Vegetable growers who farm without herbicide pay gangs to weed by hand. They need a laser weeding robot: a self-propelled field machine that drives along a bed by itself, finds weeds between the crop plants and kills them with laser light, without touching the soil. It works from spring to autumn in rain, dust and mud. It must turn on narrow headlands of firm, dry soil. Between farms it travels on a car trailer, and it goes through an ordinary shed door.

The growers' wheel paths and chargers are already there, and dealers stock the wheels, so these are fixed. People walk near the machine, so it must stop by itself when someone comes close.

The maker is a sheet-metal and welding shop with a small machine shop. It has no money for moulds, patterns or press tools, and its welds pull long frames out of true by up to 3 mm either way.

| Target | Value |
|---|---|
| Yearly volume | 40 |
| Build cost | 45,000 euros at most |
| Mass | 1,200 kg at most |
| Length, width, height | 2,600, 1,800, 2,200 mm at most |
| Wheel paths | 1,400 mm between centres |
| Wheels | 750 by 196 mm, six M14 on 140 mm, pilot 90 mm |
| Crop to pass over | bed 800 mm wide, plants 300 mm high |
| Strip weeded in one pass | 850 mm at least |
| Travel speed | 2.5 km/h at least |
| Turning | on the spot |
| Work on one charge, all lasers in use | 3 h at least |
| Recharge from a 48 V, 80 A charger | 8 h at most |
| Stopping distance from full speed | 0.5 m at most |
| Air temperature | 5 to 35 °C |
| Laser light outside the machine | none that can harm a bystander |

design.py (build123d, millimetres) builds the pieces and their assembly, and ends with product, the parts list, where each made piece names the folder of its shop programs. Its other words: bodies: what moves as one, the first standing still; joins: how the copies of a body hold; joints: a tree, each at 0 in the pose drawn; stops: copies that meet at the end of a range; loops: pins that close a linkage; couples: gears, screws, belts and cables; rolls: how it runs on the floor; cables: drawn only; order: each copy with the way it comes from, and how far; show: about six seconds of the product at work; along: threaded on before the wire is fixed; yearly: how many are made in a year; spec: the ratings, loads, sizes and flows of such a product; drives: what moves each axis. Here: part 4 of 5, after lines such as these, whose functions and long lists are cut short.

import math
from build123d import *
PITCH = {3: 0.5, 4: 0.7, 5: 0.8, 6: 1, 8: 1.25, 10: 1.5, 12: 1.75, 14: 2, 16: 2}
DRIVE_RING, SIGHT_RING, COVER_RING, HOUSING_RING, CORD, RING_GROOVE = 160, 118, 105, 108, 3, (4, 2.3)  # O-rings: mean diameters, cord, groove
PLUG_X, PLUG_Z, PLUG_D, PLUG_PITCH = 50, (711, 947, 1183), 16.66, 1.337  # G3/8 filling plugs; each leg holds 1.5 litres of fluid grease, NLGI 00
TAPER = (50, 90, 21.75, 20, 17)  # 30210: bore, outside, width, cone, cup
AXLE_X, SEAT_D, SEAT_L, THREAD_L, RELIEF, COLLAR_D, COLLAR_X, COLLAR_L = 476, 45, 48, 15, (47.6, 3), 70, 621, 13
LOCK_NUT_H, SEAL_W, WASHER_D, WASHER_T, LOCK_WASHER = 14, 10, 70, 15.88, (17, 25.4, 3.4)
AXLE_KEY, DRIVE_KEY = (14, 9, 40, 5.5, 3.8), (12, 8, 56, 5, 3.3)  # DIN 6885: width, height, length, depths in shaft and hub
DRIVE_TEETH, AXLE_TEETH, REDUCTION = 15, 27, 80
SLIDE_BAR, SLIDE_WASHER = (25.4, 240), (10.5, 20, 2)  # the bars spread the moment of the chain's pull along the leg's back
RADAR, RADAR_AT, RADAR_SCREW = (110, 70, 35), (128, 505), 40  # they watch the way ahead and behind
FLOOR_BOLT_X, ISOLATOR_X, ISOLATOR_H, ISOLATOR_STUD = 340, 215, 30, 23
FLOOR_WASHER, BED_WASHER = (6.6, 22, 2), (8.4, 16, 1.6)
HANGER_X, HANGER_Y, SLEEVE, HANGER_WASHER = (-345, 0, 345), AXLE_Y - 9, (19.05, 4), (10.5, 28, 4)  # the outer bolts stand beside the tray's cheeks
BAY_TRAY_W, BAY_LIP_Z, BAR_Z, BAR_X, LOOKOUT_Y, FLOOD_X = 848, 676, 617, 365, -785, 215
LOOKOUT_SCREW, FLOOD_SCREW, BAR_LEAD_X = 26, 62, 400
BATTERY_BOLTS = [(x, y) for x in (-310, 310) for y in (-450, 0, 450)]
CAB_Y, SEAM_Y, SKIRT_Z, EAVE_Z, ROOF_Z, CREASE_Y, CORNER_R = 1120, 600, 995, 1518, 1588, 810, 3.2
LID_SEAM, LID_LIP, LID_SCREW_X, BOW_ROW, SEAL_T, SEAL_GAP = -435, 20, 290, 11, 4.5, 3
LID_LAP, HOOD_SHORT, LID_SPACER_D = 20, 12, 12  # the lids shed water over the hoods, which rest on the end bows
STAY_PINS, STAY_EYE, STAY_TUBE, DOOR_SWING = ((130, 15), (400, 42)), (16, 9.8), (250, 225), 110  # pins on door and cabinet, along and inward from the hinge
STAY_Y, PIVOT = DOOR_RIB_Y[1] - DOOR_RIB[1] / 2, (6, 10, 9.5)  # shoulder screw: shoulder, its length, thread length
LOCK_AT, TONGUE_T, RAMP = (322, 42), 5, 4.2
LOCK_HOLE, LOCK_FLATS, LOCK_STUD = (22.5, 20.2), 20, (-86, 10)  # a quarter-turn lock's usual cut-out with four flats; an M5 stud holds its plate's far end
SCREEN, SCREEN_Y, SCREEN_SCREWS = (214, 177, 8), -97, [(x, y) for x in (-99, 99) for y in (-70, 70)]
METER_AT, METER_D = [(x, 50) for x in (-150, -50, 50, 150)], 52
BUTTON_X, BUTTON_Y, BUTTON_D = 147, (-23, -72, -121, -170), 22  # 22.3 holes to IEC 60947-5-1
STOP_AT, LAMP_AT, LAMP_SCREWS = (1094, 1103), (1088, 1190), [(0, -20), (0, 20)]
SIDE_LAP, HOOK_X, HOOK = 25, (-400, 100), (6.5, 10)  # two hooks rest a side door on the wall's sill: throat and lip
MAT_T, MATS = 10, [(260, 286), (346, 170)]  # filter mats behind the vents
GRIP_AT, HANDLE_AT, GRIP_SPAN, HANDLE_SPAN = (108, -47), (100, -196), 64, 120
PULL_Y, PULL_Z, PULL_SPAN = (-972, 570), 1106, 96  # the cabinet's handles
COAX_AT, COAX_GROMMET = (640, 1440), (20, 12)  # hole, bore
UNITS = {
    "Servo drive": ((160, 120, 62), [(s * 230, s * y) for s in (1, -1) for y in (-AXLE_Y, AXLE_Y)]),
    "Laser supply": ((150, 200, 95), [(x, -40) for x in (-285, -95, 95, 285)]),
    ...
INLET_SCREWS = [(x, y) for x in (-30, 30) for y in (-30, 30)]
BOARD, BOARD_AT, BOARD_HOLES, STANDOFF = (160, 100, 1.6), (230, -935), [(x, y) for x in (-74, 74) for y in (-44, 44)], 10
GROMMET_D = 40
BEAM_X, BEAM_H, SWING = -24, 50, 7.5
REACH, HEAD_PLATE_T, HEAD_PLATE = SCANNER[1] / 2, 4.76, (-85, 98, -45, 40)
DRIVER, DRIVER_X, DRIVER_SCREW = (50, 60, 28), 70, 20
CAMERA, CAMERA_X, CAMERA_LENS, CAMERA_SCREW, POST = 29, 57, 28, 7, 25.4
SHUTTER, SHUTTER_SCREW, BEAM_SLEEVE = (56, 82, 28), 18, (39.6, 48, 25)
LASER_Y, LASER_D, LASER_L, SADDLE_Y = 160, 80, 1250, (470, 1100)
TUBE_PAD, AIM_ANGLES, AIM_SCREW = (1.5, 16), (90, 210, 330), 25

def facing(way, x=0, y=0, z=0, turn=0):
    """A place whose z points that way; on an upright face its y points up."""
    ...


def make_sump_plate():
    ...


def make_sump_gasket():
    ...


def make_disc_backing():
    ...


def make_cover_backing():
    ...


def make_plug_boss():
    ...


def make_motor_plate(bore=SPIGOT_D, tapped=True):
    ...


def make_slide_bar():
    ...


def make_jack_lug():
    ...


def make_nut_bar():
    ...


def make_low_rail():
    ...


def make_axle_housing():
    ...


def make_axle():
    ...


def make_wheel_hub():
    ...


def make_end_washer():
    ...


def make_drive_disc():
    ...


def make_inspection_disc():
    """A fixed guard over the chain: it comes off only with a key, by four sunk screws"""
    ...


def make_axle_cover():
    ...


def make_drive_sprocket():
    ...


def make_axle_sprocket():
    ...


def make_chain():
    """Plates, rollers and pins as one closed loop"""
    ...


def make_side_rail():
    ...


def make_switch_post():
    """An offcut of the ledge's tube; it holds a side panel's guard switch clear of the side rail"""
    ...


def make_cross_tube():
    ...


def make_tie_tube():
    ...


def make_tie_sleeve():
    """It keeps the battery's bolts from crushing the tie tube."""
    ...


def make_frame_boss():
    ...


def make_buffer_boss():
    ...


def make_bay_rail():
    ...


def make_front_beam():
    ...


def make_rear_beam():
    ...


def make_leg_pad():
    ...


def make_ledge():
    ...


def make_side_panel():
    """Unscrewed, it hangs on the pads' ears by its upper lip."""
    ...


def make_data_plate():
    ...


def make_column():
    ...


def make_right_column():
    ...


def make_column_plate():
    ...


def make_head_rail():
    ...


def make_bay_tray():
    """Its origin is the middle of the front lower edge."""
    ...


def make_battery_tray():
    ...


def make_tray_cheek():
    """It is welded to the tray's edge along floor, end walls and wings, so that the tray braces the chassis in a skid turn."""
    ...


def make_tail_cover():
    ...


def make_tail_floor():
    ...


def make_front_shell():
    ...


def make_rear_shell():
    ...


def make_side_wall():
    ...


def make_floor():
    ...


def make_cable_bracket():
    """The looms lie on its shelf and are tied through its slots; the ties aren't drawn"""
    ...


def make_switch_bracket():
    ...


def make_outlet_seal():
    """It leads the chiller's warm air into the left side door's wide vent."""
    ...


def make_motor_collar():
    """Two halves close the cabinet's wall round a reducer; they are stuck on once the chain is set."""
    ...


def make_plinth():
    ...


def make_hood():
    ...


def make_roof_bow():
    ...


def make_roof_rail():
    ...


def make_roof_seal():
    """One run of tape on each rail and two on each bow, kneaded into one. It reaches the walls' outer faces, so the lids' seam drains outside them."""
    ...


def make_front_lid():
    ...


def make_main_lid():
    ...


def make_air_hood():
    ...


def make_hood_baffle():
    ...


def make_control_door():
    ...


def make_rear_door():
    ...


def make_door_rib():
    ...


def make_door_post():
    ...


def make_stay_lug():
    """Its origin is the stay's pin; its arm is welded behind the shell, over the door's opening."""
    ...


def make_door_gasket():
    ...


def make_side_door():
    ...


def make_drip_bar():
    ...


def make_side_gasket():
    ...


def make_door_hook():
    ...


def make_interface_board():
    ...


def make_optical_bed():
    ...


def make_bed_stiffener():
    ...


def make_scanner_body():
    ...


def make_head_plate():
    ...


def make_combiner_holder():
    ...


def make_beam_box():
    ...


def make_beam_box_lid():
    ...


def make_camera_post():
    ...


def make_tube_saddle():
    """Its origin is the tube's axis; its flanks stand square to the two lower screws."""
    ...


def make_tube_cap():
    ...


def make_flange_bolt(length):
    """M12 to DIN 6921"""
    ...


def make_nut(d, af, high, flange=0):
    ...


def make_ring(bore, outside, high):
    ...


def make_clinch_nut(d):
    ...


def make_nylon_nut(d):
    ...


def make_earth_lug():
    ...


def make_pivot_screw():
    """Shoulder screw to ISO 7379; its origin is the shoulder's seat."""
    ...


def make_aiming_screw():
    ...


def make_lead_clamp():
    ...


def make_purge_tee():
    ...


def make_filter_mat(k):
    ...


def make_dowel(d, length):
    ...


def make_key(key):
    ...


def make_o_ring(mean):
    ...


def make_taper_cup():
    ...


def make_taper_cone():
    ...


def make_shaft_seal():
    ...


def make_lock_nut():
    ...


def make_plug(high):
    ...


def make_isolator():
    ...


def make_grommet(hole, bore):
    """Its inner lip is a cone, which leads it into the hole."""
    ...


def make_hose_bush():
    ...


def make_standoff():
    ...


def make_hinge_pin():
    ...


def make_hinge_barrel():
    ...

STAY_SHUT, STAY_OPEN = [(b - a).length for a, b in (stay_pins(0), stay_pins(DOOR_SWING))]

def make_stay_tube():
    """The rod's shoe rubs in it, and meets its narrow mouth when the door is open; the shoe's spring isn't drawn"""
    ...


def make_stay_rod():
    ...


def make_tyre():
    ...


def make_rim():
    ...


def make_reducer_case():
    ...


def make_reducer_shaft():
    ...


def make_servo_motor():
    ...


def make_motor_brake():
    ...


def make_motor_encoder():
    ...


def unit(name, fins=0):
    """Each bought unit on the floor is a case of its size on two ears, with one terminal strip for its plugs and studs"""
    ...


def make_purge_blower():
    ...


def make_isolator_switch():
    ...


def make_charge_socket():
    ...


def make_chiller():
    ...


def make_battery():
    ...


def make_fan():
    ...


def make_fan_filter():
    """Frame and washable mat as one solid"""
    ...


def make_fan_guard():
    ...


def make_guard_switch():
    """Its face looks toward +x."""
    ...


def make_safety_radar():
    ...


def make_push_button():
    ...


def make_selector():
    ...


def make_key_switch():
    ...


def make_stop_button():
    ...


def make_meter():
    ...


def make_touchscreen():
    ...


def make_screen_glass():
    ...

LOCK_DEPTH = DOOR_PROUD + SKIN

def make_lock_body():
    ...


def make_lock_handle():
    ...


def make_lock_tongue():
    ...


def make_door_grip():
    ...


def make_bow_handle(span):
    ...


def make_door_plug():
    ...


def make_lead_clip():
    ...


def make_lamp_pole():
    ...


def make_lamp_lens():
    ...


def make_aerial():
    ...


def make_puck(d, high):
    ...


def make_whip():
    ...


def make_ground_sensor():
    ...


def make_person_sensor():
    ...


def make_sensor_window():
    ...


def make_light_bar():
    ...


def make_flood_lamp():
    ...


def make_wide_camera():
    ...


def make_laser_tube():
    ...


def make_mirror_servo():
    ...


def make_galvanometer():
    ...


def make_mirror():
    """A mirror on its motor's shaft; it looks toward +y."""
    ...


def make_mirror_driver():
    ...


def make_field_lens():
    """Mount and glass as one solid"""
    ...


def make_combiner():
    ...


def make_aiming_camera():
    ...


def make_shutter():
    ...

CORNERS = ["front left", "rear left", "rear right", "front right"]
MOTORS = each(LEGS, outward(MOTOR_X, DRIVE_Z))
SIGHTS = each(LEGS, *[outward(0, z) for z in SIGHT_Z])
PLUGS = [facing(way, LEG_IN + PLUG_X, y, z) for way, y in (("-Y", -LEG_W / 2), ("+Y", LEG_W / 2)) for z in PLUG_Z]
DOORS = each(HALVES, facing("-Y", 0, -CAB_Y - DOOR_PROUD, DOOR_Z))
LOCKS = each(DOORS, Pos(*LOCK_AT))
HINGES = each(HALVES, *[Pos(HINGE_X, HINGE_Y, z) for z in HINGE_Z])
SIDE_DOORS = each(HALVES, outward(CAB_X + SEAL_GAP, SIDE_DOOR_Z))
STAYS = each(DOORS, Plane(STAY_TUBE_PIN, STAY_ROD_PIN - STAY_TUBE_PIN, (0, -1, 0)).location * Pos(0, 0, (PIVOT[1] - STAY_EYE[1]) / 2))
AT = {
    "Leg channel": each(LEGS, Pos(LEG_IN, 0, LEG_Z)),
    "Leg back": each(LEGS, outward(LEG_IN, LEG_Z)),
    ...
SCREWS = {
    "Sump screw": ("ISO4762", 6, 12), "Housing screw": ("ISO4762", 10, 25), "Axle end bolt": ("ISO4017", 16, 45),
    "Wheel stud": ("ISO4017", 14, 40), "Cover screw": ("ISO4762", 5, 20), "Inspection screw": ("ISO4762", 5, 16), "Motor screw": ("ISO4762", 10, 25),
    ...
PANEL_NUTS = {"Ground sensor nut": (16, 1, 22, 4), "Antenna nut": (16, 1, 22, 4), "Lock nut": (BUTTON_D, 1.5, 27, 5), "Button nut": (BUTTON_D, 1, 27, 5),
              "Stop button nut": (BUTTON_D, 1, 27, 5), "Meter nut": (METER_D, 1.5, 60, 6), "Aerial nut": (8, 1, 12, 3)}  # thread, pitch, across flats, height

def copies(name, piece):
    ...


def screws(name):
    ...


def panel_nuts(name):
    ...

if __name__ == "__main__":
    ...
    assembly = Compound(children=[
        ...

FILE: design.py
        *copies("Disc backing", make_disc_backing()),  # Disc backing
        *copies("Cover backing", make_cover_backing()),  # Cover backing
        *copies("Plug boss", make_plug_boss()),  # Plug boss
        *copies("Slide bar", make_slide_bar()),  # Slide bar
        *copies("Jack lug", make_jack_lug()),  # Jack lug
        *copies("Motor plate", make_motor_plate()),  # Motor plate
        *copies("Slide washer", make_ring(*SLIDE_WASHER)),  # Slide washer
        *screws("Slide bolt"),  # Slide bolt
        *screws("Jack screw"),  # Jack screw
        *copies("Nut bar", make_nut_bar()),  # Nut bar
        *copies("Low rail", make_low_rail()),  # Low rail
        *copies("Sump plate", make_sump_plate()),  # Sump plate
        *copies("Sump gasket", make_sump_gasket()),  # Sump gasket
        *screws("Sump screw"),  # Sump screw
        *copies("Oil plug", make_plug(9)),  # Oil plug

        *copies("Breather", make_plug(16)),  # Breather
        *copies("Leg bolt", make_flange_bolt(25)),  # Leg bolt
        *copies("Leg dowel", make_dowel(10, 24)),  # Leg dowel
        *copies("Axle housing", make_axle_housing()),  # Axle housing
        *copies("Housing O-ring", make_o_ring(HOUSING_RING)),  # Housing O-ring
        *screws("Housing screw"),  # Housing screw
        *copies("Taper bearing cup", make_taper_cup()),  # Taper bearing cup
        *copies("Taper bearing cone", make_taper_cone()),  # Taper bearing cone
        *copies("Axle seal", make_shaft_seal()),  # Axle seal
        *copies("Axle", make_axle()),  # Axle
        *copies("Bearing lock nut", make_lock_nut()),  # Bearing lock nut
        *copies("Axle key", make_key(AXLE_KEY)),  # Axle key
        *copies("Axle sprocket", make_axle_sprocket()),  # Axle sprocket
        *copies("End washer", make_end_washer()),  # End washer
        *copies("Axle lock washer", make_ring(*LOCK_WASHER)),  # Axle lock washer
        *screws("Axle end bolt"),  # Axle end bolt
        *copies("Wheel hub", make_wheel_hub()),  # Wheel hub
        *screws("Wheel stud"),  # Wheel stud
        *copies("Wheel nut", make_nut(14, 21, 14, 29.9)),  # Wheel nut
        *copies("Rim", make_rim()),  # Rim
        *copies("Tyre", make_tyre()),  # Tyre
        *copies("Axle cover", make_axle_cover()),  # Axle cover
        *copies("Cover O-ring", make_o_ring(COVER_RING)),  # Cover O-ring
        *screws("Cover screw"),  # Cover screw
        *copies("Inspection disc", make_inspection_disc()),  # Inspection disc
        *copies("Inspection O-ring", make_o_ring(SIGHT_RING)),  # Inspection O-ring
        *screws("Inspection screw"),  # Inspection screw
        *copies("Reducer case", make_reducer_case()),  # Reducer case
        *copies("Reducer shaft", make_reducer_shaft()),  # Reducer shaft
        *copies("Servo motor", make_servo_motor()),  # Servo motor
        *copies("Motor brake", make_motor_brake()),  # Motor brake
        *copies("Motor encoder", make_motor_encoder()),  # Motor encoder
        *screws("Motor screw"),  # Motor screw
        *copies("Drive key", make_key(DRIVE_KEY)),  # Drive key
        *copies("Drive sprocket", make_drive_sprocket()),  # Drive sprocket
        *copies("Motor collar", make_motor_collar()),  # Motor collar
        *copies("Drive disc", make_drive_disc()),  # Drive disc
        *copies("Drive O-ring", make_o_ring(DRIVE_RING)),  # Drive O-ring
        *screws("Disc screw"),  # Disc screw
        *copies("Chain", make_chain()),  # Chain
        *copies("Side rail", make_side_rail()),  # Side rail
        *copies("Cross tube", make_cross_tube()),  # Cross tube
        *copies("Tie tube", make_tie_tube()),  # Tie tube
        *copies("Tie sleeve", make_tie_sleeve()),  # Tie sleeve
        *copies("Frame boss", make_frame_boss()),  # Frame boss
        *copies("Buffer boss", make_buffer_boss()),  # Buffer boss
        *copies("Bay rail", make_bay_rail()),  # Bay rail
        *copies("Front beam", make_front_beam()),  # Front beam
        *copies("Rear beam", make_rear_beam()),  # Rear beam
        *copies("Leg pad", make_leg_pad()),  # Leg pad
        *copies("Ledge", make_ledge()),  # Ledge
        *copies("Side panel", make_side_panel()),  # Side panel
        *screws("Side panel screw"),  # Side panel screw
        *copies("Data plate", make_data_plate()),  # Data plate
        *copies("Column", make_column()),  # Column
        *copies("Right column", make_right_column()),  # Right column
        *copies("Column plate", make_column_plate()),  # Column plate
        *copies("Head rail", make_head_rail()),  # Head rail
        *screws("Head rail screw"),  # Head rail screw
        *copies("Lip nut", make_clinch_nut(5)),  # Lip nut
        *copies("Bay tray", make_bay_tray()),  # Bay tray
        *screws("Bay tray screw"),  # Bay tray screw
        *copies("Light bar", make_light_bar()),  # Light bar
        *screws("Light bar screw"),  # Light bar screw
        *copies("Wide camera", make_wide_camera()),  # Wide camera
        *copies("Flood lamp", make_flood_lamp()),  # Flood lamp
        *screws("Lookout screw"),  # Lookout screw
        *copies("Battery tray", make_battery_tray()),  # Battery tray
        *copies("Tray cheek", make_tray_cheek()),  # Tray cheek
        *copies("Safety radar", make_safety_radar()),  # Safety radar
        *screws("Radar screw"),  # Radar screw
        *copies("Lead clamp", make_lead_clamp()),  # Lead clamp
        *screws("Lead clamp screw"),  # Lead clamp screw
        *copies("Battery", make_battery()),  # Battery
        *screws("Battery screw"),  # Battery screw
        *copies("Hanger washer", make_ring(*HANGER_WASHER)),  # Hanger washer
        *screws("Hanger bolt"),  # Hanger bolt
        *copies("Hanger nut", make_nylon_nut(10)),  # Hanger nut
        *copies("Tail cover", make_tail_cover()),  # Tail cover
        *copies("Tail floor", make_tail_floor()),  # Tail floor
        *screws("Tail cover screw"),  # Tail cover screw
        *screws("Tail floor screw"),  # Tail floor screw
        *copies("Ground sensor", make_ground_sensor()),  # Ground sensor
        *panel_nuts("Ground sensor nut"),  # Ground sensor nut
        *copies("Person sensor", make_person_sensor()),  # Person sensor
        *copies("Sensor window", make_sensor_window()),  # Sensor window
        *screws("Person sensor screw"),  # Person sensor screw
        *copies("Switch post", make_switch_post()),  # Switch post
        *copies("Guard switch", make_guard_switch()),  # Guard switch
        *screws("Guard screw"),  # Guard screw
        *copies("Floor", make_floor()),  # Floor
        *copies("Board nut", make_clinch_nut(3)),  # Board nut
        *copies("Unit nut", make_clinch_nut(5)),  # Unit nut
        *copies("Chiller nut", make_clinch_nut(6)),  # Chiller nut
        *copies("Cable bracket", make_cable_bracket()),  # Cable bracket
        *copies("Switch bracket", make_switch_bracket()),  # Switch bracket
        *copies("Earth lug", make_earth_lug()),  # Earth lug
        *screws("Earth screw"),  # Earth screw
        *copies("Floor washer", make_ring(*FLOOR_WASHER)),  # Floor washer
        *screws("Floor screw"),  # Floor screw
        *copies("Front shell", make_front_shell()),  # Front shell
        *copies("Rear shell", make_rear_shell()),  # Rear shell
        *copies("Side wall", make_side_wall()),  # Side wall
        *copies("Plinth", make_plinth()),  # Plinth
        *copies("Hood", make_hood()),  # Hood
        *copies("Air hood", make_air_hood()),  # Air hood
        *copies("Hood baffle", make_hood_baffle()),  # Hood baffle
        *copies("Roof rail", make_roof_rail()),  # Roof rail
        *copies("Roof bow", make_roof_bow()),  # Roof bow
        *copies("Roof seal", make_roof_seal()),  # Roof seal
        *copies("Front lid", make_front_lid()),  # Front lid
        *copies("Main lid", make_main_lid()),  # Main lid
        *copies("Lid spacer", make_ring(6.4, LID_SPACER_D, SEAL_GAP)),  # Lid spacer
        *screws("Lid screw"),  # Lid screw
        *copies("Tall filter mat", make_filter_mat(0)),  # Tall filter mat
        *copies("Wide filter mat", make_filter_mat(1)),  # Wide filter mat
        *copies("Side gasket", make_side_gasket()),  # Side gasket
        *copies("Door spacer", make_ring(5.3, 10, SEAL_GAP)),  # Door spacer
        *copies("Door hook", make_door_hook()),  # Door hook
        *copies("Side door", make_side_door()),  # Side door
        *screws("Side door screw"),  # Side door screw
        *copies("Clinch nut", make_clinch_nut(5)),  # Clinch nut
        *copies("Door grip", make_door_grip()),  # Door grip
        *copies("Door handle", make_bow_handle(HANDLE_SPAN)),  # Door handle
        *screws("Fitting screw"),  # Fitting screw
        *copies("Drip bar", make_drip_bar()),  # Drip bar
        *copies("Door plug", make_door_plug()),  # Door plug
        *copies("Cabinet handle", make_bow_handle(PULL_SPAN)),  # Cabinet handle
        *screws("Handle screw"),  # Handle screw
        *copies("Control door", make_control_door()),  # Control door
        *copies("Rear door", make_rear_door()),  # Rear door
        *copies("Door gasket", make_door_gasket()),  # Door gasket
        *copies("Door rib", make_door_rib()),  # Door rib
        *copies("Door post", make_door_post()),  # Door post
        *copies("Stay lug", make_stay_lug()),  # Stay lug
        *copies("Stay tube", make_stay_tube()),  # Stay tube
        *copies("Stay rod", make_stay_rod()),  # Stay rod
        *copies("Pivot screw", make_pivot_screw()),  # Pivot screw
        *copies("Pivot nut", make_nylon_nut(5)),  # Pivot nut
        *copies("Hinge pin", make_hinge_pin()),  # Hinge pin
        *copies("Hinge barrel", make_hinge_barrel()),  # Hinge barrel
        *copies("Lock body", make_lock_body()),  # Lock body
        *copies("Lock handle", make_lock_handle()),  # Lock handle
        *panel_nuts("Lock nut"),  # Lock nut
        *copies("Lock stud nut", make_nylon_nut(5)),  # Lock stud nut
        *copies("Lock tongue", make_lock_tongue()),  # Lock tongue
        *screws("Tongue screw"),  # Tongue screw
        *copies("Touchscreen", make_touchscreen()),  # Touchscreen
        *copies("Screen glass", make_screen_glass()),  # Screen glass
        *screws("Screen screw"),  # Screen screw
        *copies("Meter", make_meter()),  # Meter
        *panel_nuts("Meter nut"),  # Meter nut
        *copies("Selector", make_selector()),  # Selector
        *copies("Key switch", make_key_switch()),  # Key switch
        *copies("Green button", make_push_button()),  # Green button
        *copies("Red button", make_push_button()),  # Red button
        *panel_nuts("Button nut"),  # Button nut
        *copies("Stop button", make_stop_button()),  # Stop button
        *panel_nuts("Stop button nut"),  # Stop button nut
        *copies("Lamp pole", make_lamp_pole()),  # Lamp pole
        *copies("Lamp lens", make_lamp_lens()),  # Lamp lens
        *screws("Lamp screw"),  # Lamp screw
        *copies("Aerial", make_aerial()),  # Aerial
        *panel_nuts("Aerial nut"),  # Aerial nut
        *copies("Satellite antenna", make_puck(90, 35)),  # Satellite antenna
        *copies("Antenna junction", make_puck(70, 32)),  # Antenna junction
        *panel_nuts("Antenna nut"),  # Antenna nut
        *copies("Whip antenna", make_whip()),  # Whip antenna
        *copies("Lead clip", make_lead_clip()),  # Lead clip
        *copies("Fan filter", make_fan_filter()),  # Fan filter
        *copies("Fan", make_fan()),  # Fan
        *copies("Fan guard", make_fan_guard()),  # Fan guard
        *screws("Fan screw"),  # Fan screw
        *copies("Grommet", make_grommet(GROMMET_D, GROMMET_D - 6)),  # Grommet
        *copies("Antenna grommet", make_grommet(*COAX_GROMMET)),  # Antenna grommet
        *copies("Servo drive", unit("Servo drive", 12)),  # Servo drive
        *copies("Laser supply", unit("Laser supply", 8)),  # Laser supply
        *copies("Computer", unit("Computer", 18)),  # Computer
        *copies("Navigation unit", unit("Navigation unit")),  # Navigation unit
        *copies("Purge blower", make_purge_blower()),  # Purge blower
        *copies("Converter", unit("Converter", 14)),  # Converter
        *copies("Safety relay", unit("Safety relay")),  # Safety relay
        *copies("Brake relay", unit("Brake relay")),  # Brake relay
        *copies("Brake chopper", unit("Brake chopper", 16)),  # Brake chopper
        *copies("Remote receiver", unit("Remote receiver")),  # Remote receiver
        *copies("Contactor", unit("Contactor")),  # Contactor
        *copies("Main fuse", unit("Main fuse")),  # Main fuse
        *copies("Isolator switch", make_isolator_switch()),  # Isolator switch
        *copies("Busbar", unit("Busbar")),  # Busbar
        *copies("Charge socket", make_charge_socket()),  # Charge socket
        *screws("Inlet screw"),  # Inlet screw
        *screws("Unit screw"),  # Unit screw
        *copies("Chiller", make_chiller()),  # Chiller
        *screws("Chiller screw"),  # Chiller screw
        *copies("Outlet seal", make_outlet_seal()),  # Outlet seal
        *copies("Standoff", make_standoff()),  # Standoff
        *copies("Interface board", make_interface_board()),  # Interface board
        *screws("Board screw"),  # Board screw
        *copies("Isolator", make_isolator()),  # Isolator
        *copies("Bed washer", make_ring(*BED_WASHER)),  # Bed washer
        *copies("Isolator nut", make_nylon_nut(8)),  # Isolator nut
        *copies("Optical bed", make_optical_bed()),  # Optical bed
        *copies("Bed stiffener", make_bed_stiffener()),  # Bed stiffener
        *copies("Scanner body", make_scanner_body()),  # Scanner body
        *screws("Scanner screw"),  # Scanner screw
        *copies("Head plate", make_head_plate()),  # Head plate
        *copies("Mirror servo", make_mirror_servo()),  # Mirror servo
        *copies("First mirror", make_mirror()),  # First mirror
        *screws("Servo screw"),  # Servo screw
        *copies("Galvanometer", make_galvanometer()),  # Galvanometer
        *copies("Second mirror", make_mirror()),  # Second mirror
        *screws("Galvanometer screw"),  # Galvanometer screw
        *copies("Mirror driver", make_mirror_driver()),  # Mirror driver
        *screws("Driver screw"),  # Driver screw
        *copies("Hose bush", make_hose_bush()),  # Hose bush
        *copies("Field lens", make_field_lens()),  # Field lens
        *screws("Lens screw"),  # Lens screw
        *copies("Combiner holder", make_combiner_holder()),  # Combiner holder
        *copies("Combiner", make_combiner()),  # Combiner
        *copies("Beam box", make_beam_box()),  # Beam box
        *copies("Beam box lid", make_beam_box_lid()),  # Beam box lid
        *screws("Box lid screw"),  # Box lid screw
        *copies("Purge tee", make_purge_tee()),  # Purge tee
        *copies("Shutter", make_shutter()),  # Shutter
        *screws("Mount screw"),  # Mount screw
        *copies("Camera post", make_camera_post()),  # Camera post
        *copies("Aiming camera", make_aiming_camera()),  # Aiming camera
        *screws("Camera screw"),  # Camera screw
        *copies("Laser tube", make_laser_tube()),  # Laser tube
        *copies("Beam sleeve", make_ring(*BEAM_SLEEVE)),  # Beam sleeve
        *copies("Tube saddle", make_tube_saddle()),  # Tube saddle
        *copies("Tube pad", make_ring(LASER_D, LASER_D + 2 * TUBE_PAD[0], TUBE_PAD[1])),  # Tube pad
        *copies("Tube cap", make_tube_cap()),  # Tube cap
        *screws("Saddle screw"),  # Saddle screw
        *screws("Cap screw"),  # Cap screw
        *copies("Aiming screw", make_aiming_screw()),  # Aiming screw
        *copies("Aiming nut", make_nut(6, 10, 3)),  # Aiming nut
    ])

# ---------------------------------------------------------------- Product: pieces

BLUE, WHITE, BLACK, BRIGHT = "#0c8fdf paint", "white paint", "black paint", "aluminium"
S235, S355, DC01, AL = "mild steel S235", "structural steel S355", "steel DC01", "aluminium 6061-T6"
MADE = [
    (S355, BLUE, ["Leg channel", "Leg back", "Leg rib", "Axle pad", "Leg pad"]),
    (S235, BLUE, ["Leg cap", "Leg foot", "Disc backing", "Cover backing", "Plug boss", "Slide bar", "Jack lug", "Motor plate", "Nut bar", "Low rail", "Sump plate",
                  "Side rail", "Cross tube", "Tie tube", "Tie sleeve", "Frame boss", "Buffer boss", "Bay rail", "Front beam", "Rear beam", "Ledge", "Side panel",
                  "Column", "Right column", "Column plate", "Head rail", "Tail cover", "Tail floor", "Switch post"]),
    (S355, BLACK, ["Battery tray", "Tray cheek"]),
    (S235, BLACK, ["Bay tray"]),
    (S235, WHITE, ["Plinth", "Roof rail", "Roof bow", "Door rib", "Door post", "Door hook", "Drip bar", "Stay lug"]),
    (S355, "zinc steel", ["End washer"]),
    (DC01, WHITE, ["Floor", "Cable bracket", "Switch bracket", "Front shell", "Rear shell", "Side wall", "Hood", "Air hood", "Hood baffle", "Side door", "Control door", "Rear door"]),
    ("aluminium 5052-H32", WHITE, ["Front lid", "Main lid"]),
    ("alloy steel 42CrMo4", "ground steel", ["Axle"]),
    ("steel C45", "zinc steel", ["Axle housing", "Wheel hub"]),
    (AL, BRIGHT, ["Drive disc", "Inspection disc", "Axle cover", "Optical bed", "Bed stiffener", "Head plate", "Camera post", "Tube saddle", "Tube cap"]),
    (AL, "black anodised aluminium", ["Scanner body", "Combiner holder", "Beam box", "Beam box lid"]),
    ("brass C260", "brass", ["Data plate"]),
    ("rubber NBR", "black rubber", ["Sump gasket"]),
    ("foam", "black foam", ["Door gasket", "Side gasket", "Outlet seal", "Motor collar"]),  # soft closed-cell EPDM, 15 kPa at a quarter squeezed
    ("FR4", "green plastic", ["Interface board"]),
]


def thread(male, d, z0, z1, pitch=None, at=(0, 0)):
    return {"male": male, "d": d, "pitch": pitch or PITCH[d], "from": [*at, z0], "to": [*at, z1]}


def taps(d, points, depth, z=0):
    return [thread(False, d, z, z + depth, at=p) for p in points]


def pair(half):
    return [(-half, 0), (half, 0)]


def bought(name, material, finish, grams, threads=()):
    return {"bought": name, "material": material, "finish": finish, "grams": grams, **({"threads": list(threads)} if threads else {})}


GEARMOTOR = "servo gearmotor 48 V 1.5 kW 3000 rpm with 80:1 planetary reducer for 450 N m and 9 kN radial, spring brake 24 V and encoder"
WHEEL = "implement wheel, lugged tyre 750 x 196 on a 16 inch steel rim, 6 holes on 140, 650 kg"
TAPER_NAME = "taper roller bearing 30210, 50 x 90 x 21.75"
FIRST, SECOND = "direct-drive mirror servo 24 V 20 W with position detector and coated mirror", "galvanometer motor 24 V 15 W with position detector and coated mirror"
HINGE, LOCK = "lift-off teardrop hinge with weld lugs, 12 across, 60 long", "key-locking quarter-turn cabinet lock with lever handle and detent, M22 barrel with flats, M5 stud, 8 mm square"
STAY = f"telescopic door stay with friction shoe and end stop, {STAY_SHUT:.0f} to {STAY_OPEN:.0f} between its eyes"
SCREEN_NAME, LAMP_NAME, PERSON_NAME = "touchscreen 8.4 inch 24 V 8 W, IP65 front, brass inserts", "LED signal lamp 24 V 2 W on a wall pole", "infrared person sensor 24 V 2 W, two safety outputs"
STEEL, BEARING_STEEL, DARK = "steel", "bearing steel 100Cr6", "black plastic"
BUTTON_THREAD = [thread(True, BUTTON_D, 0, -16, 1)]
BOUGHT = {
    "Oil plug": bought("screw plug DIN910 G3/8, hexagon head, with sealing ring", STEEL, "zinc steel", 36, [thread(True, PLUG_D, 0, -12, PLUG_PITCH)]),
    "Breather": bought("gearbox breather plug G3/8", "brass", "brass", 45, [thread(True, PLUG_D, 0, -12, PLUG_PITCH)]),
    "Leg dowel": {"bought": "ISO2338 10x24"},
    "Taper bearing cup": bought(TAPER_NAME, BEARING_STEEL, "ground steel", 178),
    "Taper bearing cone": bought(TAPER_NAME, BEARING_STEEL, "ground steel", 362),
    "Axle seal": bought("rotary shaft seal 70 x 90 x 10, type AS with dust lip, NBR", "rubber NBR", "black rubber", 38),
    "Bearing lock nut": bought("self-locking bearing nut M50x1.5, 70 x 14", STEEL, "zinc steel", 170, [thread(False, TAPER[0], 0, LOCK_NUT_H, 1.5)]),
    "Axle key": bought("parallel key DIN6885 A 14 x 9 x 40, steel C45", "steel C45", "steel", 37),
    "Drive key": bought("parallel key DIN6885 A 12 x 8 x 56, steel C45", "steel C45", "steel", 40),
    "Axle sprocket": bought("sprocket 16B-1, 27 teeth, hardened, with taper clamping bush 2517, bore 45 with keyway", "steel C45", "blackened steel", 5900),
    "Drive sprocket": bought("sprocket 16B-1, 15 teeth, hardened, with taper clamping bush 1615, bore 40 with keyway", "steel C45", "blackened steel", 2100),
    "Chain": bought("roller chain 16B-1, simplex, 94 pitches with connecting link", STEEL, "blackened steel", 6450),
    "Wheel nut": bought("serrated flange nut M14, class 8, blackened, DIN 6923", STEEL, "blackened steel", 30, [thread(False, 14, 0, 14)]),
    "Hanger nut": {"bought": "ISO7040 M10"},
    "Hanger washer": bought("heavy washer DIN6340 M10, 28 x 4, hardened, zinc steel", STEEL, "zinc steel", 17),
    "Floor washer": bought("large washer DIN440 M6, 22 x 2, zinc steel", "mild steel", "zinc steel", 5.4),
    "Bed washer": {"bought": "ISO7089 M8"},
    "Slide washer": {"bought": "ISO7089 M10"},
    "Axle lock washer": bought("wedge lock washer pair M16, 17 x 25.4 x 3.4", STEEL, "zinc steel", 7),
    "Leg bolt": bought("hex flange bolt M12 x 25, class 8.8, zinc plated, DIN 6921", "steel, class 8.8", "zinc steel", 45.8, [thread(True, 12, 0, -25)]),
    "Rim": bought(WHEEL, STEEL, WHITE, 10000),
    "Tyre": bought(WHEEL, "rubber", "#4a4640 rubber", 16000),
    **{name: {"bought": f"ORING {mean - CORD}x{CORD}", "material": "rubber NBR"}
       for name, mean in (("Cover O-ring", COVER_RING), ("Housing O-ring", HOUSING_RING), ("Inspection O-ring", SIGHT_RING), ("Drive O-ring", DRIVE_RING))},
    "Reducer case": bought(GEARMOTOR, STEEL, "dark grey paint", 9500),
    "Reducer shaft": bought(GEARMOTOR, STEEL, "ground steel", 1900),
    "Servo motor": bought(GEARMOTOR, "aluminium", BLACK, 5200),
    "Motor brake": bought(GEARMOTOR, STEEL, "zinc steel", 1400),
    "Motor encoder": bought(GEARMOTOR, "aluminium", "red paint", 250),

    "Light bar": bought("LED light bar 24 V 36 W, 830 long, with two clamps", "aluminium", BRIGHT, 1300, taps(6, pair(BAR_X), 10)),
    "Wide camera": bought("industrial colour camera 24 V 4 W, gigabit, with wide lens", "aluminium", BLACK, 320, taps(5, pair(LOOKOUT_SCREW), 10)),
    "Flood lamp": bought("LED flood lamp 24 V 20 W", "aluminium", BLACK, 450, taps(5, pair(FLOOD_SCREW), 10)),
    "Battery": bought("lithium iron phosphate battery 51.2 V 400 Ah, 300 A, IP67, with its own 315 A fuse, protection, management board on CAN and thermistors", STEEL, BLACK, 170000, taps(8, BATTERY_BOLTS, 16)),
    "Ground sensor": bought("ultrasonic distance sensor 24 V 1 W, M16 stud", "PBT-GF30", DARK, 160, [thread(True, 16, 0, -14, 1)]),
    "Person sensor": bought(PERSON_NAME, "ABS", DARK, 300),
    "Sensor window": bought(PERSON_NAME, "PC", "grey plastic", 10),
    "Safety radar": bought("safety radar 24 V 3 W, IP67, 110 degrees by 5 m, two safety outputs", "PA6", "dark grey plastic", 350, taps(5, pair(RADAR_SCREW), 10)),
    "Guard switch": bought("inductive safety switch 24 V 1 W, 40 x 40 on a slotted base, senses steel to 20 mm, two safety outputs", "PBT-GF30", "yellow plastic", 130),
    "Lead clamp": bought("twin cable clamp for two 12 mm leads", "PP", DARK, 14),
    **{name: {"bought": f"CLINCH M{d}"} for name, d in (("Clinch nut", 5), ("Lip nut", 5), ("Board nut", 3), ("Unit nut", 5), ("Chiller nut", 6))},
    "Earth lug": bought("bare ring terminal 25 mm2, M6", "copper, tinned", "tin", 8),
    "Roof seal": bought("butyl sealing tape 20 x 3.5, non-hardening, 10 m off the roll", "butyl rubber", "grey rubber", 950),
    "Lid spacer": bought("aluminium spacer washer 6.4 x 12 x 3", "aluminium", BRIGHT, 0.7),
    "Door spacer": bought("aluminium spacer washer 5.3 x 10 x 3", "aluminium", BRIGHT, 0.5),
    "Stay tube": bought(STAY, STEEL, "zinc steel", 120),
    "Stay rod": bought(STAY, STEEL, "zinc steel", 110),
    "Pivot screw": bought("shoulder screw 6 x 10, M5, ISO 7379", STEEL, "blackened steel", 6, [thread(True, 5, 0, -PIVOT[2])]),
    "Pivot nut": {"bought": "ISO7040 M5"},
    "Lock stud nut": {"bought": "ISO7040 M5"},
    **{name: bought(f"washable filter mat G3, {wide} x {high} x {MAT_T}", "foam", "white foam", 20) for name, (wide, high) in zip(("Tall filter mat", "Wide filter mat"), MATS)},
    "Door grip": bought("oval finger grip 110 x 52, brass inserts", "PA6", DARK, 45, taps(5, pair(GRIP_SPAN / 2), 8)),
    "Door handle": bought("bow handle, 120 between centres, brass inserts", "PA6", DARK, 35, taps(5, pair(HANDLE_SPAN / 2), 8)),
    "Cabinet handle": bought("bow handle, 96 between centres, brass inserts", "PA6", "white plastic", 30, taps(5, pair(PULL_SPAN / 2), 8)),
    "Door plug": bought("hole plug 16 mm, flat head 20, panel 0.8 to 3.2", "PA6", "grey plastic", 1),
    "Lead clip": bought("self-adhesive cable clip for a 7 mm lead", "PA6", DARK, 2),
    "Hinge pin": bought(HINGE, S235, WHITE, 32),
    "Hinge barrel": bought(HINGE, S235, WHITE, 20),
    "Lock body": bought(LOCK, "zinc", WHITE, 90, [thread(True, BUTTON_D, 0, 0.1 - LOCK_DEPTH, 1.5), thread(True, 5, 0, -LOCK_STUD[1], at=(0, LOCK_STUD[0]))]),
    "Lock handle": bought(LOCK, "zinc", "dark grey paint", 110, taps(6, [(0, 0)], 13, -LOCK_DEPTH - TONGUE_T)),
    "Lock tongue": bought("cam for a quarter-turn lock, 8 mm square, reach 40, with ramps", "mild steel S235", "zinc steel", 26),
    "Touchscreen": bought(SCREEN_NAME, "ABS", DARK, 850, taps(4, SCREEN_SCREWS, 6)),
    "Screen glass": bought(SCREEN_NAME, "glass", "#4b5866 plastic", 80),
    "Meter": bought("digital panel meter 24 V 0.5 W for a 52 mm hole", "ABS", "#e4e4e4 plastic", 85, [thread(True, METER_D, 0, -16, 1.5)]),
    "Selector": bought("selector switch 22 mm, 2 positions, 24 V 3 A", "PA6", DARK, 40, BUTTON_THREAD),
    "Key switch": bought("panel key switch 22 mm, 2 positions, maintained, 2 NO, 24 V 3 A", "PA6", DARK, 60, BUTTON_THREAD),
    "Green button": bought("push button 22 mm, green, 1 NO, 24 V 3 A", "PA6", "#14a06c plastic", 35, BUTTON_THREAD),
    "Red button": bought("push button 22 mm, red, 1 NC, 24 V 3 A", "PA6", "#d02a48 plastic", 35, BUTTON_THREAD),
    "Stop button": bought("emergency stop button 22 mm, 48 mm head, twist release, 2 NC", "PA6", "#e8542c plastic", 60, BUTTON_THREAD),
    "Lamp pole": bought(LAMP_NAME, "aluminium", WHITE, 210, taps(5, LAMP_SCREWS, 8)),
    "Lamp lens": bought(LAMP_NAME, "PC", "#e6eef0 plastic", 70),
    "Aerial": bought("swivel aerial 2.4 GHz with bulkhead socket", "TPE", "dark grey plastic", 20, [thread(True, 8, 0, -12, 1)]),
    "Satellite antenna": bought("satellite antenna, multiband, M16 stud", "ASA", DARK, 180, [thread(True, 16, 0, -14, 1)]),
    "Antenna junction": bought("antenna lead junction with surge arrester, M16 stud", "ASA", "#56606e plastic", 90, [thread(True, 16, 0, -14, 1)]),
    "Whip antenna": bought("whip antenna 430 MHz on a magnet base", STEEL, BLACK, 260),
    "Fan": bought("axial fan 80 x 80 x 25, 24 V 3 W, 70 m3/h", "PBT-GF30", DARK, 85),
    "Fan filter": bought("filter cassette for an 80 mm fan, with a washable G3 mat", "PA6", DARK, 18),
    "Fan guard": bought("finger guard for an 80 mm fan", "PA6", DARK, 9),
    "Grommet": bought("open cable grommet, EPDM, hole 40, bore 34", "rubber EPDM", "black rubber", 6),
    "Hose bush": bought("push-in cable bush, EPDM, hole 12, bore 8", "rubber EPDM", "black rubber", 1),
    "Antenna grommet": bought("open cable grommet, EPDM, hole 20, bore 12", "rubber EPDM", "black rubber", 2),
    "Servo drive": bought("servo drive 48 V, 40 A rated, current limit set to 43 A, CAN, with quick-stop input, holding signal and two-channel safe torque off", "aluminium", BLACK, 1100),
    "Laser supply": bought("carbon dioxide laser power supply 48 V 600 W, 28 mA, with interlock loop", "aluminium", "#2b5ea8 paint", 2300),
    "Computer": bought("fanless vision computer 24 V 90 W, CAN, 6 camera ports, 4 scanner ports", "aluminium", "dark grey paint", 3200),
    "Navigation unit": bought("satellite receiver with inertial unit and correction radio 24 V 5 W", "aluminium", BLACK, 450),
    "Purge blower": bought("filtered purge air blower 24 V 60 W", "aluminium", "grey paint", 2600),
    "Converter": bought("DC converter 48 V to 24 V, 32 A, with fused outputs", "aluminium", BRIGHT, 1700),
    "Safety relay": bought("configurable two-channel safety relay 24 V 15 W, 48 inputs, eight timed output pairs, four signal outputs, monitored resets and tilt switch",
                           "PA6", "yellow plastic", 900),
    "Brake relay": bought("safety contact module 24 V 3 W, two force-guided relays in series, four 6 A paths and a feedback contact", "PA6", "yellow plastic", 250),
    "Brake chopper": bought("brake chopper for 48 V, on at 60 V, with a 1.2 ohm resistor for 3 kJ a stop and a thermal switch", "aluminium", BRIGHT, 1500),
    "Remote receiver": bought("safety radio remote control 24 V 4 W, 2.4 GHz: receiver with two-channel stop and reset outputs, sold with its handset", "PA6", "grey plastic", 450),
    "Contactor": bought("DC contactor 48 V 250 A with precharge and mirror contact, coil 24 V", "PA6", DARK, 450),
    "Main fuse": bought("fuse holder 80 V with a 250 A main fuse, 25 A fuses for converter and chiller, a separate 100 A way for charging, and a cover", "PA6", DARK, 240),
    "Isolator switch": bought("panel battery changeover switch 80 V 300 A, run - off - charge, lockable, IP66, brass inserts", "PA6", "red plastic", 480, taps(5, INLET_SCREWS, 8)),
    "Busbar": bought("two-pole fused distribution block 48 V 250 A", "PA6", "grey plastic", 580),
    "Charge socket": bought("keyed two-pole panel charging socket 80 V 100 A, touch-proof, with sprung flap, IP67, brass inserts", "PA6", "grey plastic", 300, taps(5, INLET_SCREWS, 8)),
    "Chiller": bought("compressor water chiller 48 V 700 W, 2.2 kW of cooling, with a blower for 700 m3/h at 150 Pa, pump, tank and flow switch, filled", STEEL, "light grey paint", 40000),
    "Standoff": bought("brass board spacer M3, 10 high, with stud and tapped hole", "brass", "brass", 2, [thread(True, 3, 0, -6), thread(False, 3, STANDOFF, STANDOFF - 6)]),

    "Isolator": bought("rubber buffer mount 40 x 30 M8, two studs 23 mm", "rubber NR", "black rubber", 95,  # rubber, plates and studs as one piece
                       [thread(True, 8, 0, -ISOLATOR_STUD), thread(True, 8, ISOLATOR_H, ISOLATOR_H + ISOLATOR_STUD)]),
    "Isolator nut": {"bought": "ISO7040 M8"},
    "Mirror servo": bought(FIRST, "aluminium", "#d6dae2 paint", 700),
    "First mirror": bought(FIRST, STEEL, "brass", 25),
    "Galvanometer": bought(SECOND, STEEL, BLACK, 190),
    "Second mirror": bought(SECOND, STEEL, "brass", 25),
    "Mirror driver": bought("two-axis mirror driver 24 V 3 A, XY2-100 input", "aluminium", "dark grey paint", 130, taps(4, [(0, -DRIVER_SCREW), (0, DRIVER_SCREW)], 7)),
    "Field lens": bought("zinc selenide field lens for 10.6 um, f 650, 84 clear, in a purged mount", "aluminium", BLACK, 420),
    "Combiner": bought("zinc selenide beam combiner 38.1 x 3", "glass", "#d9a520 plastic", 18),
    "Shutter": bought("spring-closed beam shutter 24 V 4 W", "aluminium", BLACK, 240, taps(4, pair(SHUTTER_SCREW), 11)),
    "Aiming camera": bought("industrial camera 24 V 3 W, gigabit, with 35 mm lens", "aluminium", BLACK, 110, taps(4, pair(CAMERA_SCREW), 10)),
    "Laser tube": bought("sealed carbon dioxide laser tube 80 W, 80 x 1250, water cooled, with insulating caps on its electrodes", "glass", "#c4d6dc plastic", 3200),
    "Tube pad": bought("self-adhesive rubber strip 1.5 x 16, cut to length", "rubber EPDM", "black rubber", 8),
    "Beam sleeve": bought("silicone sleeve 40 x 4, cut 25 long", "rubber silicone", "black rubber", 17),
    "Aiming screw": bought("knurled nylon thumb screw M6 x 25, head 16", "PA6", "white plastic", 2, [thread(True, 6, 0, -AIM_SCREW)]),
    "Aiming nut": {"bought": "ISO4035 M6"},
    "Purge tee": bought("push-in branch tee, M5 stud, for 6 mm hose", "brass", "nickel", 12, [thread(True, 5, 0, -4)]),
}
PIECES = {
    **{name: {"folder": name.lower().replace(" ", "_"), "material": material, "finish": finish} for material, finish, names in MADE for name in names},
    **{name: {"bought": f"TAPPING {d}x{length}" if standard == "TAPPING" else f"{standard} M{d}x{length}"} for name, (standard, d, length) in SCREWS.items()},
    **{name: bought(f"panel nut M{d}x{pitch}", "brass", "nickel", round((0.87 * af ** 2 - 0.79 * d ** 2) * high * 0.0085, 1), [thread(False, d, 0, high, pitch)]) for name, (d, pitch, af, high) in PANEL_NUTS.items()},
    **BOUGHT,
}
for name in ("Side door screw", "Lid screw", "Disc screw", "Inspection screw"):
    PIECES[name]["finish"] = "zinc steel"
PIECES["Side panel screw"]["finish"] = BLUE
PIECES["Axle"]["threads"] = [thread(True, TAPER[0], SEAT_L, SEAT_L + THREAD_L, 1.5)]


# ---------------------------------------------------------------- Product: bodies and joints

def every(*names):
    return [f"{name}-{k + 1}" for name in names for k in range(len(AT[name]))]


def share(k, count, *names):
    """The copies that belong to the k-th of so many like assemblies."""
    return [copy for name in names for copy in every(name)[k * len(AT[name]) // count:(k + 1) * len(AT[name]) // count]]


def joined(kind, first, second):
    """Each copy of the more numerous piece with the copy of the other that it belongs to."""
    a, b = every(first), every(second)
    count = max(len(a), len(b))
    return [[a[k * len(a) // count], b[k * len(b) // count], kind] for k in range(count)]


def origin(place):
    return [round(v, 3) for v in place.position]


def way(place, sign=1):
    return [round(sign * v, 6) + 0 for v in place.z_axis.direction]


def hinge(name, place, on="frame", **more):
    return {"name": name, "type": "hinge", "on": on, "moves": name, "at": origin(place), "axis": way(place), **more}


ENDS, ON_DOOR = ["front", "rear"], ("Door gasket", "Door rib", "Door post", "Pivot nut", "Hinge barrel", "Lock body", "Lock nut", "Lock stud nut")
BODIES = {
    "frame": every("Side rail"),
    **{f"{corner} wheel": share(k, 4, "Axle", "Taper bearing cone", "Bearing lock nut", "Axle key", "Axle sprocket", "End washer", "Axle lock washer",
                                "Axle end bolt", "Wheel hub", "Wheel stud", "Wheel nut", "Rim", "Tyre") for k, corner in enumerate(CORNERS)},
    **{f"{corner} drive": share(k, 4, "Reducer shaft", "Drive key", "Drive sprocket") for k, corner in enumerate(CORNERS)},
    **{f"{name.lower()} {k + 1}": share(k, 4, name) for name in ("First mirror", "Second mirror") for k in range(4)},
    "front door": every("Control door", "Touchscreen", "Screen glass", "Screen screw", "Meter", "Meter nut", "Selector", "Key switch", "Green button", "Red button", "Button nut")
    + share(0, 2, *ON_DOOR) + ["Pivot screw-1"],
    "rear door": every("Rear door") + share(1, 2, *ON_DOOR) + ["Pivot screw-3"],
    **{f"{end} {name.lower()}": share(k, 2, name) for k, end in enumerate(ENDS) for name in ("Stay tube", "Stay rod")},
    **{f"{end} lock": share(k, 2, "Lock handle", "Lock tongue", "Tongue screw") for k, end in enumerate(ENDS)},
}
SHELLS, END_DOORS, COLUMNS = every("Front shell", "Rear shell"), every("Control door", "Rear door"), every("Column", "Right column")
JOINS = [
    # MIG welds, all before coating
    *[join for name in ("Leg back", "Leg cap", "Leg foot", "Axle pad", "Leg rib", "Disc backing", "Low rail") for join in joined("weld", name, "Leg channel")],
    *[join for name in ("Nut bar", "Slide bar", "Jack lug", "Cover backing") for join in joined("weld", name, "Leg back")],
    *[[bush, f"Leg {'back' if i == len(PLUGS) else 'channel'}-{k + 1}", "weld"] for k in range(4) for i, bush in enumerate(share(k, 4, "Plug boss"))],
    *[[bush, tube, "weld"] for bush, tube in zip(every("Frame boss"), 2 * every("Cross tube") + 4 * every("Rear beam") + sorted(2 * COLUMNS))],
    *[[bush, tube, "weld"] for bush, tube in zip(every("Buffer boss"), 2 * every("Tie tube"))],
    *[join for name in ("Leg pad", "Ledge", "Switch post") for join in joined("weld", name, "Side rail")],
    *[[tube, rail, "weld"] for tube in every("Cross tube") for rail in every("Side rail", "Bay rail")],
    *[[f"Tie tube-{tie}", f"Leg pad-{pad}", "weld"] for tie, pad in ((1, 1), (1, 4), (2, 2), (2, 3))],
    *[[beam, rail, "weld"] for beam in every("Front beam", "Rear beam") for rail in every("Bay rail")],
    *joined("weld", "Tie sleeve", "Tie tube"), *joined("weld", "Tray cheek", "Battery tray"),
    *[[post, other, "weld"] for k, post in enumerate(COLUMNS) for other in (*share(k, 2, "Side rail", "Column plate"), "Head rail-1", f"Leg pad-{3 * k + 1}")],
    # TIG welds: tight seams on the cabinet's outside, stitches elsewhere
    *joined("weld", "Cable bracket", "Floor"), *[[bracket, base, "weld"] for bracket, base in zip(every("Switch bracket"), 2 * ["Floor-1"] + 2 * ["Roof bow-2"])],
    *joined("weld", "Side wall", "Floor"), *joined("weld", "Plinth", "Floor"), *joined("weld", "Air hood", "Front shell"),
    *[[shell, other, "weld"] for k, shell in enumerate(SHELLS) for other in every("Floor", "Side wall") + share(k, 2, "Hood", "Hinge pin", "Stay lug")],
    *[[rail, other, "weld"] for k, rail in enumerate(every("Roof rail")) for other in SHELLS + share(k, 2, "Side wall") + every("Roof bow", "Hood")],
    ["Hood-1", "Roof bow-1", "weld"], ["Hood-2", "Roof bow-4", "weld"], *joined("weld", "Hood baffle", "Air hood"), *joined("weld", "Drip bar", "Side door"),
    *[[door, other, "weld"] for k, door in enumerate(END_DOORS) for other in share(k, 2, "Hinge barrel", "Door rib", "Door post")],
    *joined("weld", "Door rib", "Door post"), *joined("weld", "Door hook", "Side door"),
    *joined("weld", "Tail floor", "Tail cover"), *joined("weld", "Bed stiffener", "Optical bed"),
    *joined("press", "Taper bearing cup", "Axle housing"), *joined("press", "Taper bearing cone", "Axle"), *joined("press", "Axle seal", "Axle housing"),
    *joined("press", "Wheel hub", "Axle"), *joined("press", "Axle sprocket", "Axle"), *joined("press", "Drive sprocket", "Reducer shaft"),  # by their tapers, which screws draw up
    *[[dowel, bar, "press"] for dowel, bar in zip(every("Leg dowel"), every("Nut bar")[1::2])],
    *joined("press", "Clinch nut", "Side wall"), *joined("press", "Lip nut", "Bay tray"),
    *[join for name in ("Board nut", "Unit nut", "Chiller nut") for join in joined("press", name, "Floor")],
    *joined("glue", "Tall filter mat", "Side door"), ["Wide filter mat-1", "Side door-2", "glue"],  # on self-adhesive hook tape, so they pull off for washing
    *[[collar, SHELLS[(0, 1, 1, 0)[k]], "glue"] for k in range(4) for collar in share(k, 4, "Motor collar")],

    *joined("snap", "Grommet", "Floor"), *joined("snap", "Hose bush", "Optical bed"), *joined("snap", "Antenna grommet", "Rear shell"),
    *joined("snap", "Door plug", "Side door"), *[[clip, sheet, "glue"] for clip, sheet in zip(every("Lead clip"), every("Front lid", "Main lid"))],
    ["Data plate-1", "Side panel-1", "glue"], ["Screen glass-1", "Touchscreen-1", "glue"], *joined("glue", "Combiner", "Combiner holder"),
    *[["Roof seal-1", other, "glue"] for other in every("Roof rail", "Roof bow", "Front lid", "Main lid")],
    *[[door, f"Door gasket-{k + 1}", "glue"] for k, door in enumerate(END_DOORS)], *joined("glue", "Side gasket", "Side wall"), *joined("glue", "Outlet seal", "Chiller"),
    *joined("press", "Beam sleeve", "Laser tube"), *joined("glue", "Tube pad", "Laser tube"), ["Whip antenna-1", "Leg cap-1", "magnet"],
]
ACROSS = [1, 0, 0]
JOINTS = [
    *[hinge(f"{corner} wheel", AT["Rim"][k], axis=ACROSS) for k, corner in enumerate(CORNERS)],
    *[hinge(f"{corner} drive", AT["Drive sprocket"][k], axis=ACROSS) for k, corner in enumerate(CORNERS)],
    *[hinge(f"{name.lower()} {k + 1}", AT[name][k] * Pos(0, 0, REACH), range=[-SWING, SWING]) for name in ("First mirror", "Second mirror") for k in range(4)],
    *[hinge(f"{end} door", HINGES[2 * k], axis=[0, 0, -1], range=[0, DOOR_SWING], after={f"{end} lock": 90},
            holds_by=share(k, 2, "Stay tube", "Stay rod")) for k, end in enumerate(ENDS)],
    *[hinge(f"{end} stay tube", STAYS[k]) for k, end in enumerate(ENDS)],
    *[hinge(f"{end} stay rod", STAYS[k] * facing("+X"), on=f"{end} stay tube", type="slide") for k, end in enumerate(ENDS)],
    *[hinge(f"{end} lock", LOCKS[k], on=f"{end} door", range=[0, 90], holds_by=share(k, 2, "Lock body", "Lock handle")) for k, end in enumerate(ENDS)],
]
COUPLES = [{"follows": f"{corner} drive", "drive": f"{corner} wheel", "between": share(k, 4, "Drive sprocket", "Axle sprocket"), "belt": f"Chain-{k + 1}"}
           for k, corner in enumerate(CORNERS)]

MOTOR_TORQUE, MOTOR_PEAK, MOTOR_RPM, EFFICIENCY, RATIO = 4.8, 6.2, 3000, 0.85, REDUCTION * AXLE_TEETH / DRIVE_TEETH
DRIVES = [
    *[{"joint": f"{corner} wheel", "by": share(k, 4, "Reducer case", "Reducer shaft"), "rated": MOTOR_TORQUE * RATIO * EFFICIENCY // 10 * 10,
       "peak": MOTOR_PEAK * RATIO * EFFICIENCY // 10 * 10, "speed": int(6 * MOTOR_RPM / RATIO), "brake": True} for k, corner in enumerate(CORNERS)],
    *[{"joint": f"{mirror.lower()} {k + 1}", "by": share(k, 4, motor, mirror), "rated": 0.03, "peak": 0.1, "speed": 600}
      for motor, mirror in (("Mirror servo", "First mirror"), ("Galvanometer", "Second mirror")) for k in range(4)],
]


# ---------------------------------------------------------------- Product: order of assembly

UP, DOWN, LEFT, RIGHT, FORE, AFT = [0, 0, 1], [0, 0, -1], [1, 0, 0], [-1, 0, 0], [0, -1, 0], [0, 1, 0]


def put(names, side=None, travel=100, **more):
    return {"put": list(names), **({"from": side, "travel": travel} if side else {}), **more}


def place_of(copy):
    name, number = copy.rsplit("-", 1)
    return AT[name][int(number) - 1]


def fit(name, k=0, count=1, travel=0):
    """Steps for copies that come in along their own axes, one step for each direction."""
    travel = travel or (SCREWS[name][2] + 5 if name in SCREWS else 40)
    ways = {}
    for copy in share(k, count, name):
        ways.setdefault(tuple(way(place_of(copy))), []).append(copy)
    return [put(names, list(side), travel) for side, names in ways.items()]


def group(name, *steps):
    return {"group": name, "steps": list(steps)}


def moves(*legs):
    """Straight moves, from a piece's place outward."""
    return [[round(v * length, 3) for v in side] for side, length in legs]


def leg_weldment(k):
    out, into, mine = way(MOTORS[k]), way(MOTORS[k], -1), lambda *names: share(k, 4, *names)
    name, bosses = CORNERS[k], mine("Plug boss")
    return group(f"{name} leg", put(mine("Leg channel")), put(mine("Leg rib", "Disc backing") + bosses[:-1], into, 140),
                 group(f"{name} back", put(mine("Leg back")), put(mine("Nut bar", "Slide bar", "Cover backing") + bosses[-1:], out), put(mine("Jack lug"), into)),
                 put([f"@{name} back"], into), put(mine("Axle pad"), out), put(mine("Leg cap"), UP), put(mine("Leg foot"), DOWN))


def inspection_steps(i):
    out, into, mine, name = way(SIGHTS[i]), way(SIGHTS[i], -1), lambda *names: share(i, 8, *names), f"inspection disc {i + 1}"
    return [group(name, put(mine("Inspection disc")), put(mine("Inspection O-ring"), into, 40)), put([f"@{name}"], out, 60), *fit("Inspection screw", i, 8)]


def axle_steps(k):
    out, into, mine = way(MOTORS[k]), way(MOTORS[k], -1), lambda *names: share(k, 4, *names)
    cups, cones, keys = (mine(name) for name in ("Taper bearing cup", "Taper bearing cone", "Axle key"))
    key_way, name = way(AT["Axle key"][2 * k]), CORNERS[k]
    return [
        group(f"{name} cartridge", put(mine("Axle housing")), put(mine("Housing O-ring"), into, 70), put(cups[:1], into, 40), put(cups[1:], out, 50),
              group(f"{name} axle", put(mine("Axle")), put(cones[1:], into, 170)), put([f"@{name} axle"], out, 180),
              put(cones[:1], into, 110), put(mine("Bearing lock nut"), into, 80), put(mine("Axle seal"), out, 80), put(keys, key_way, 20)),
        put(mine("Axle sprocket"), path=moves((out, 20), (DOWN, 300))),
        put([f"@{name} cartridge"], out, 150), *fit("Housing screw", k, 4),
        group(f"{name} hub", put(mine("Wheel hub")), *fit("Wheel stud", k, 4)), put([f"@{name} hub"], out, 80),
        *[put(mine(piece), out, 60) for piece in ("End washer", "Axle lock washer", "Axle end bolt")]]


def side_frame(s):
    legs = (2 * s, 2 * s + 1)
    first, second = (f"@{CORNERS[k]} leg" for k in legs)
    along = (AFT, FORE)[s]
    return group(f"side frame {s + 1}", *map(leg_weldment, legs), put([first]), put(share(s, 2, "Low rail"), along), put([second], along), *fit("Leg dowel", s, 2),
                 *[step for k in legs for step in axle_steps(k)], *[step for i in range(4 * s, 4 * s + 4) for step in inspection_steps(i)],
                 *[step for name in ("Motor plate", "Slide washer", "Slide bolt", "Jack screw", "Oil plug", "Breather") for step in fit(name, s, 2)])


def drive_steps(k):
    out, into, mine, name = way(MOTORS[k]), way(MOTORS[k], -1), lambda *names: share(k, 4, *names), CORNERS[k]
    return [
        group(f"{name} gearmotor", put(mine("Reducer case", "Reducer shaft", "Servo motor", "Motor brake", "Motor encoder")), *fit("Drive key", k, 4)),
        put([f"@{name} gearmotor"], path=moves((into, 128), (UP, 130), (into, 24), (UP, 320))),
        *[put([screw for screw in mine("Motor screw") if (place_of(screw).position - MOTORS[k].position).dot(Vector(side)) > 0], path=moves((into, 125), (side, 10)))
          for side in (FORE, AFT)],
        *[put([half], [round(v) for v in place_of(half).x_axis.direction], 70) for half in mine("Motor collar")],
        put(mine("Drive sprocket"), out, 130), put(mine("Chain"), in_place="threaded"),
        group(f"{name} drive disc", put(mine("Drive disc")), put(mine("Drive O-ring"), into, 40)), put([f"@{name} drive disc"], out, 60), *fit("Disc screw", k, 4),
        group(f"{name} axle cover", put(mine("Axle cover")), put(mine("Cover O-ring"), out, 20)), put([f"@{name} axle cover"], into, 40), *fit("Cover screw", k, 4, 60)]


def door_steps(k, *fittings):
    """A door is hung, and lifts off, only when it stands open."""
    out, into, mine, name = way(DOORS[k]), way(DOORS[k], -1), lambda *names: share(k, 2, *names), f"{ENDS[k]} door"
    from_roof = moves((into, 60), (UP, 160), (into, 420), (UP, 200))
    return [group(name, put([END_DOORS[k]]), put(mine("Door rib"), into, 40), put(mine("Door post"), into, 40), put(mine("Hinge barrel"), (RIGHT, LEFT)[k], 30),
                  put(mine("Door gasket"), into, 40), put(mine("Lock body", "Lock handle"), out, 40), put(mine("Lock nut", "Lock stud nut"), into, 30), *fittings),
            put([f"@{name}"], turn={"at": origin(HINGES[2 * k]), "axis": DOWN, "angle": 90}, path=moves((UP, 22), (out, 100))),
            put(mine("Lock tongue"), path=from_roof), put(mine("Tongue screw"), path=from_roof),
            put(mine("Stay tube", "Stay rod"), path=moves((DOWN, 12), (into, 440), (UP, 250))),
            put(mine("Pivot screw"), path=moves((DOWN, 26), (into, 440), (UP, 250))), put(mine("Pivot nut"), path=moves((UP, 8), (into, 440), (UP, 250)))]


def air_hood_steps(s, out, into):
    name = f"air hood {s + 1}"
    return [group(name, put(share(s, 2, "Air hood")), put(share(s, 2, "Hood baffle"), into)), put([f"@{name}"], out)]


def side_door_steps(s, *more):
    out, name = way(SIDE_DOORS[s]), f"side door {s + 1}"
    return [group(name, put(share(s, 2, "Side door")), put(share(s, 2, "Door hook"), way(SIDE_DOORS[s], -1), 30),
                  *[step for piece in ("Drip bar", "Door plug", "Door grip", "Door handle", "Fitting screw", "Tall filter mat") for step in fit(piece, s, 2)], *more),
            put([f"@{name}"], path=moves((UP, HOOK[1] + 1), (out, 35), (UP, 550)))]


def laser_steps(k):
    """A tube is laid on the two lower screws of each saddle; caps and upper screws follow."""
    mine, name = lambda *names: share(k, 4, *names), f"laser {k + 1}"
    rings = [step for i in range(2 * k, 2 * k + 2) for step in (group(f"saddle {i + 1}", put(share(i, 8, "Tube saddle")), *aiming_steps(i, 1, 2)), put([f"@saddle {i + 1}"], UP))]
    return [*rings, group(name, put(mine("Laser tube")), put(mine("Tube pad"), in_place="wound"), put(mine("Beam sleeve"), FORE, 30)), put([f"@{name}"], UP),
            put(mine("Tube cap"), UP), *fit("Cap screw", k, 4), *aiming_steps(2 * k, 0), *aiming_steps(2 * k + 1, 0)]


def aiming_steps(i, *which):
    """Each screw goes in with its lock nut on it."""
    pairs = [(share(i, 8, "Aiming screw")[k], share(i, 8, "Aiming nut")[k]) for k in which]
    return [step for screw, nut in pairs for out, into in [(way(place_of(screw)), way(place_of(screw), -1))]
            for step in (group(screw.lower(), put([screw]), put([nut], into, 25)), put([f"@{screw.lower()}"], out, 20))]


def unit_steps():
    """Each unit is lowered on to the floor, through an end door if it stands under a hood, and screwed down by its ears."""
    units = every(*UNITS)
    way_in = lambda x, y, _: moves((UP, 150), *[(RIGHT if x > 0 else LEFT, 40), (AFT if y > 0 else FORE, 320)] * (abs(y) > CREASE_Y))
    return [step for k, copy in enumerate(units) for step in (put([copy], path=way_in(*place_of(copy).position)), put(share(k, len(units), "Unit screw"), UP, 150))]
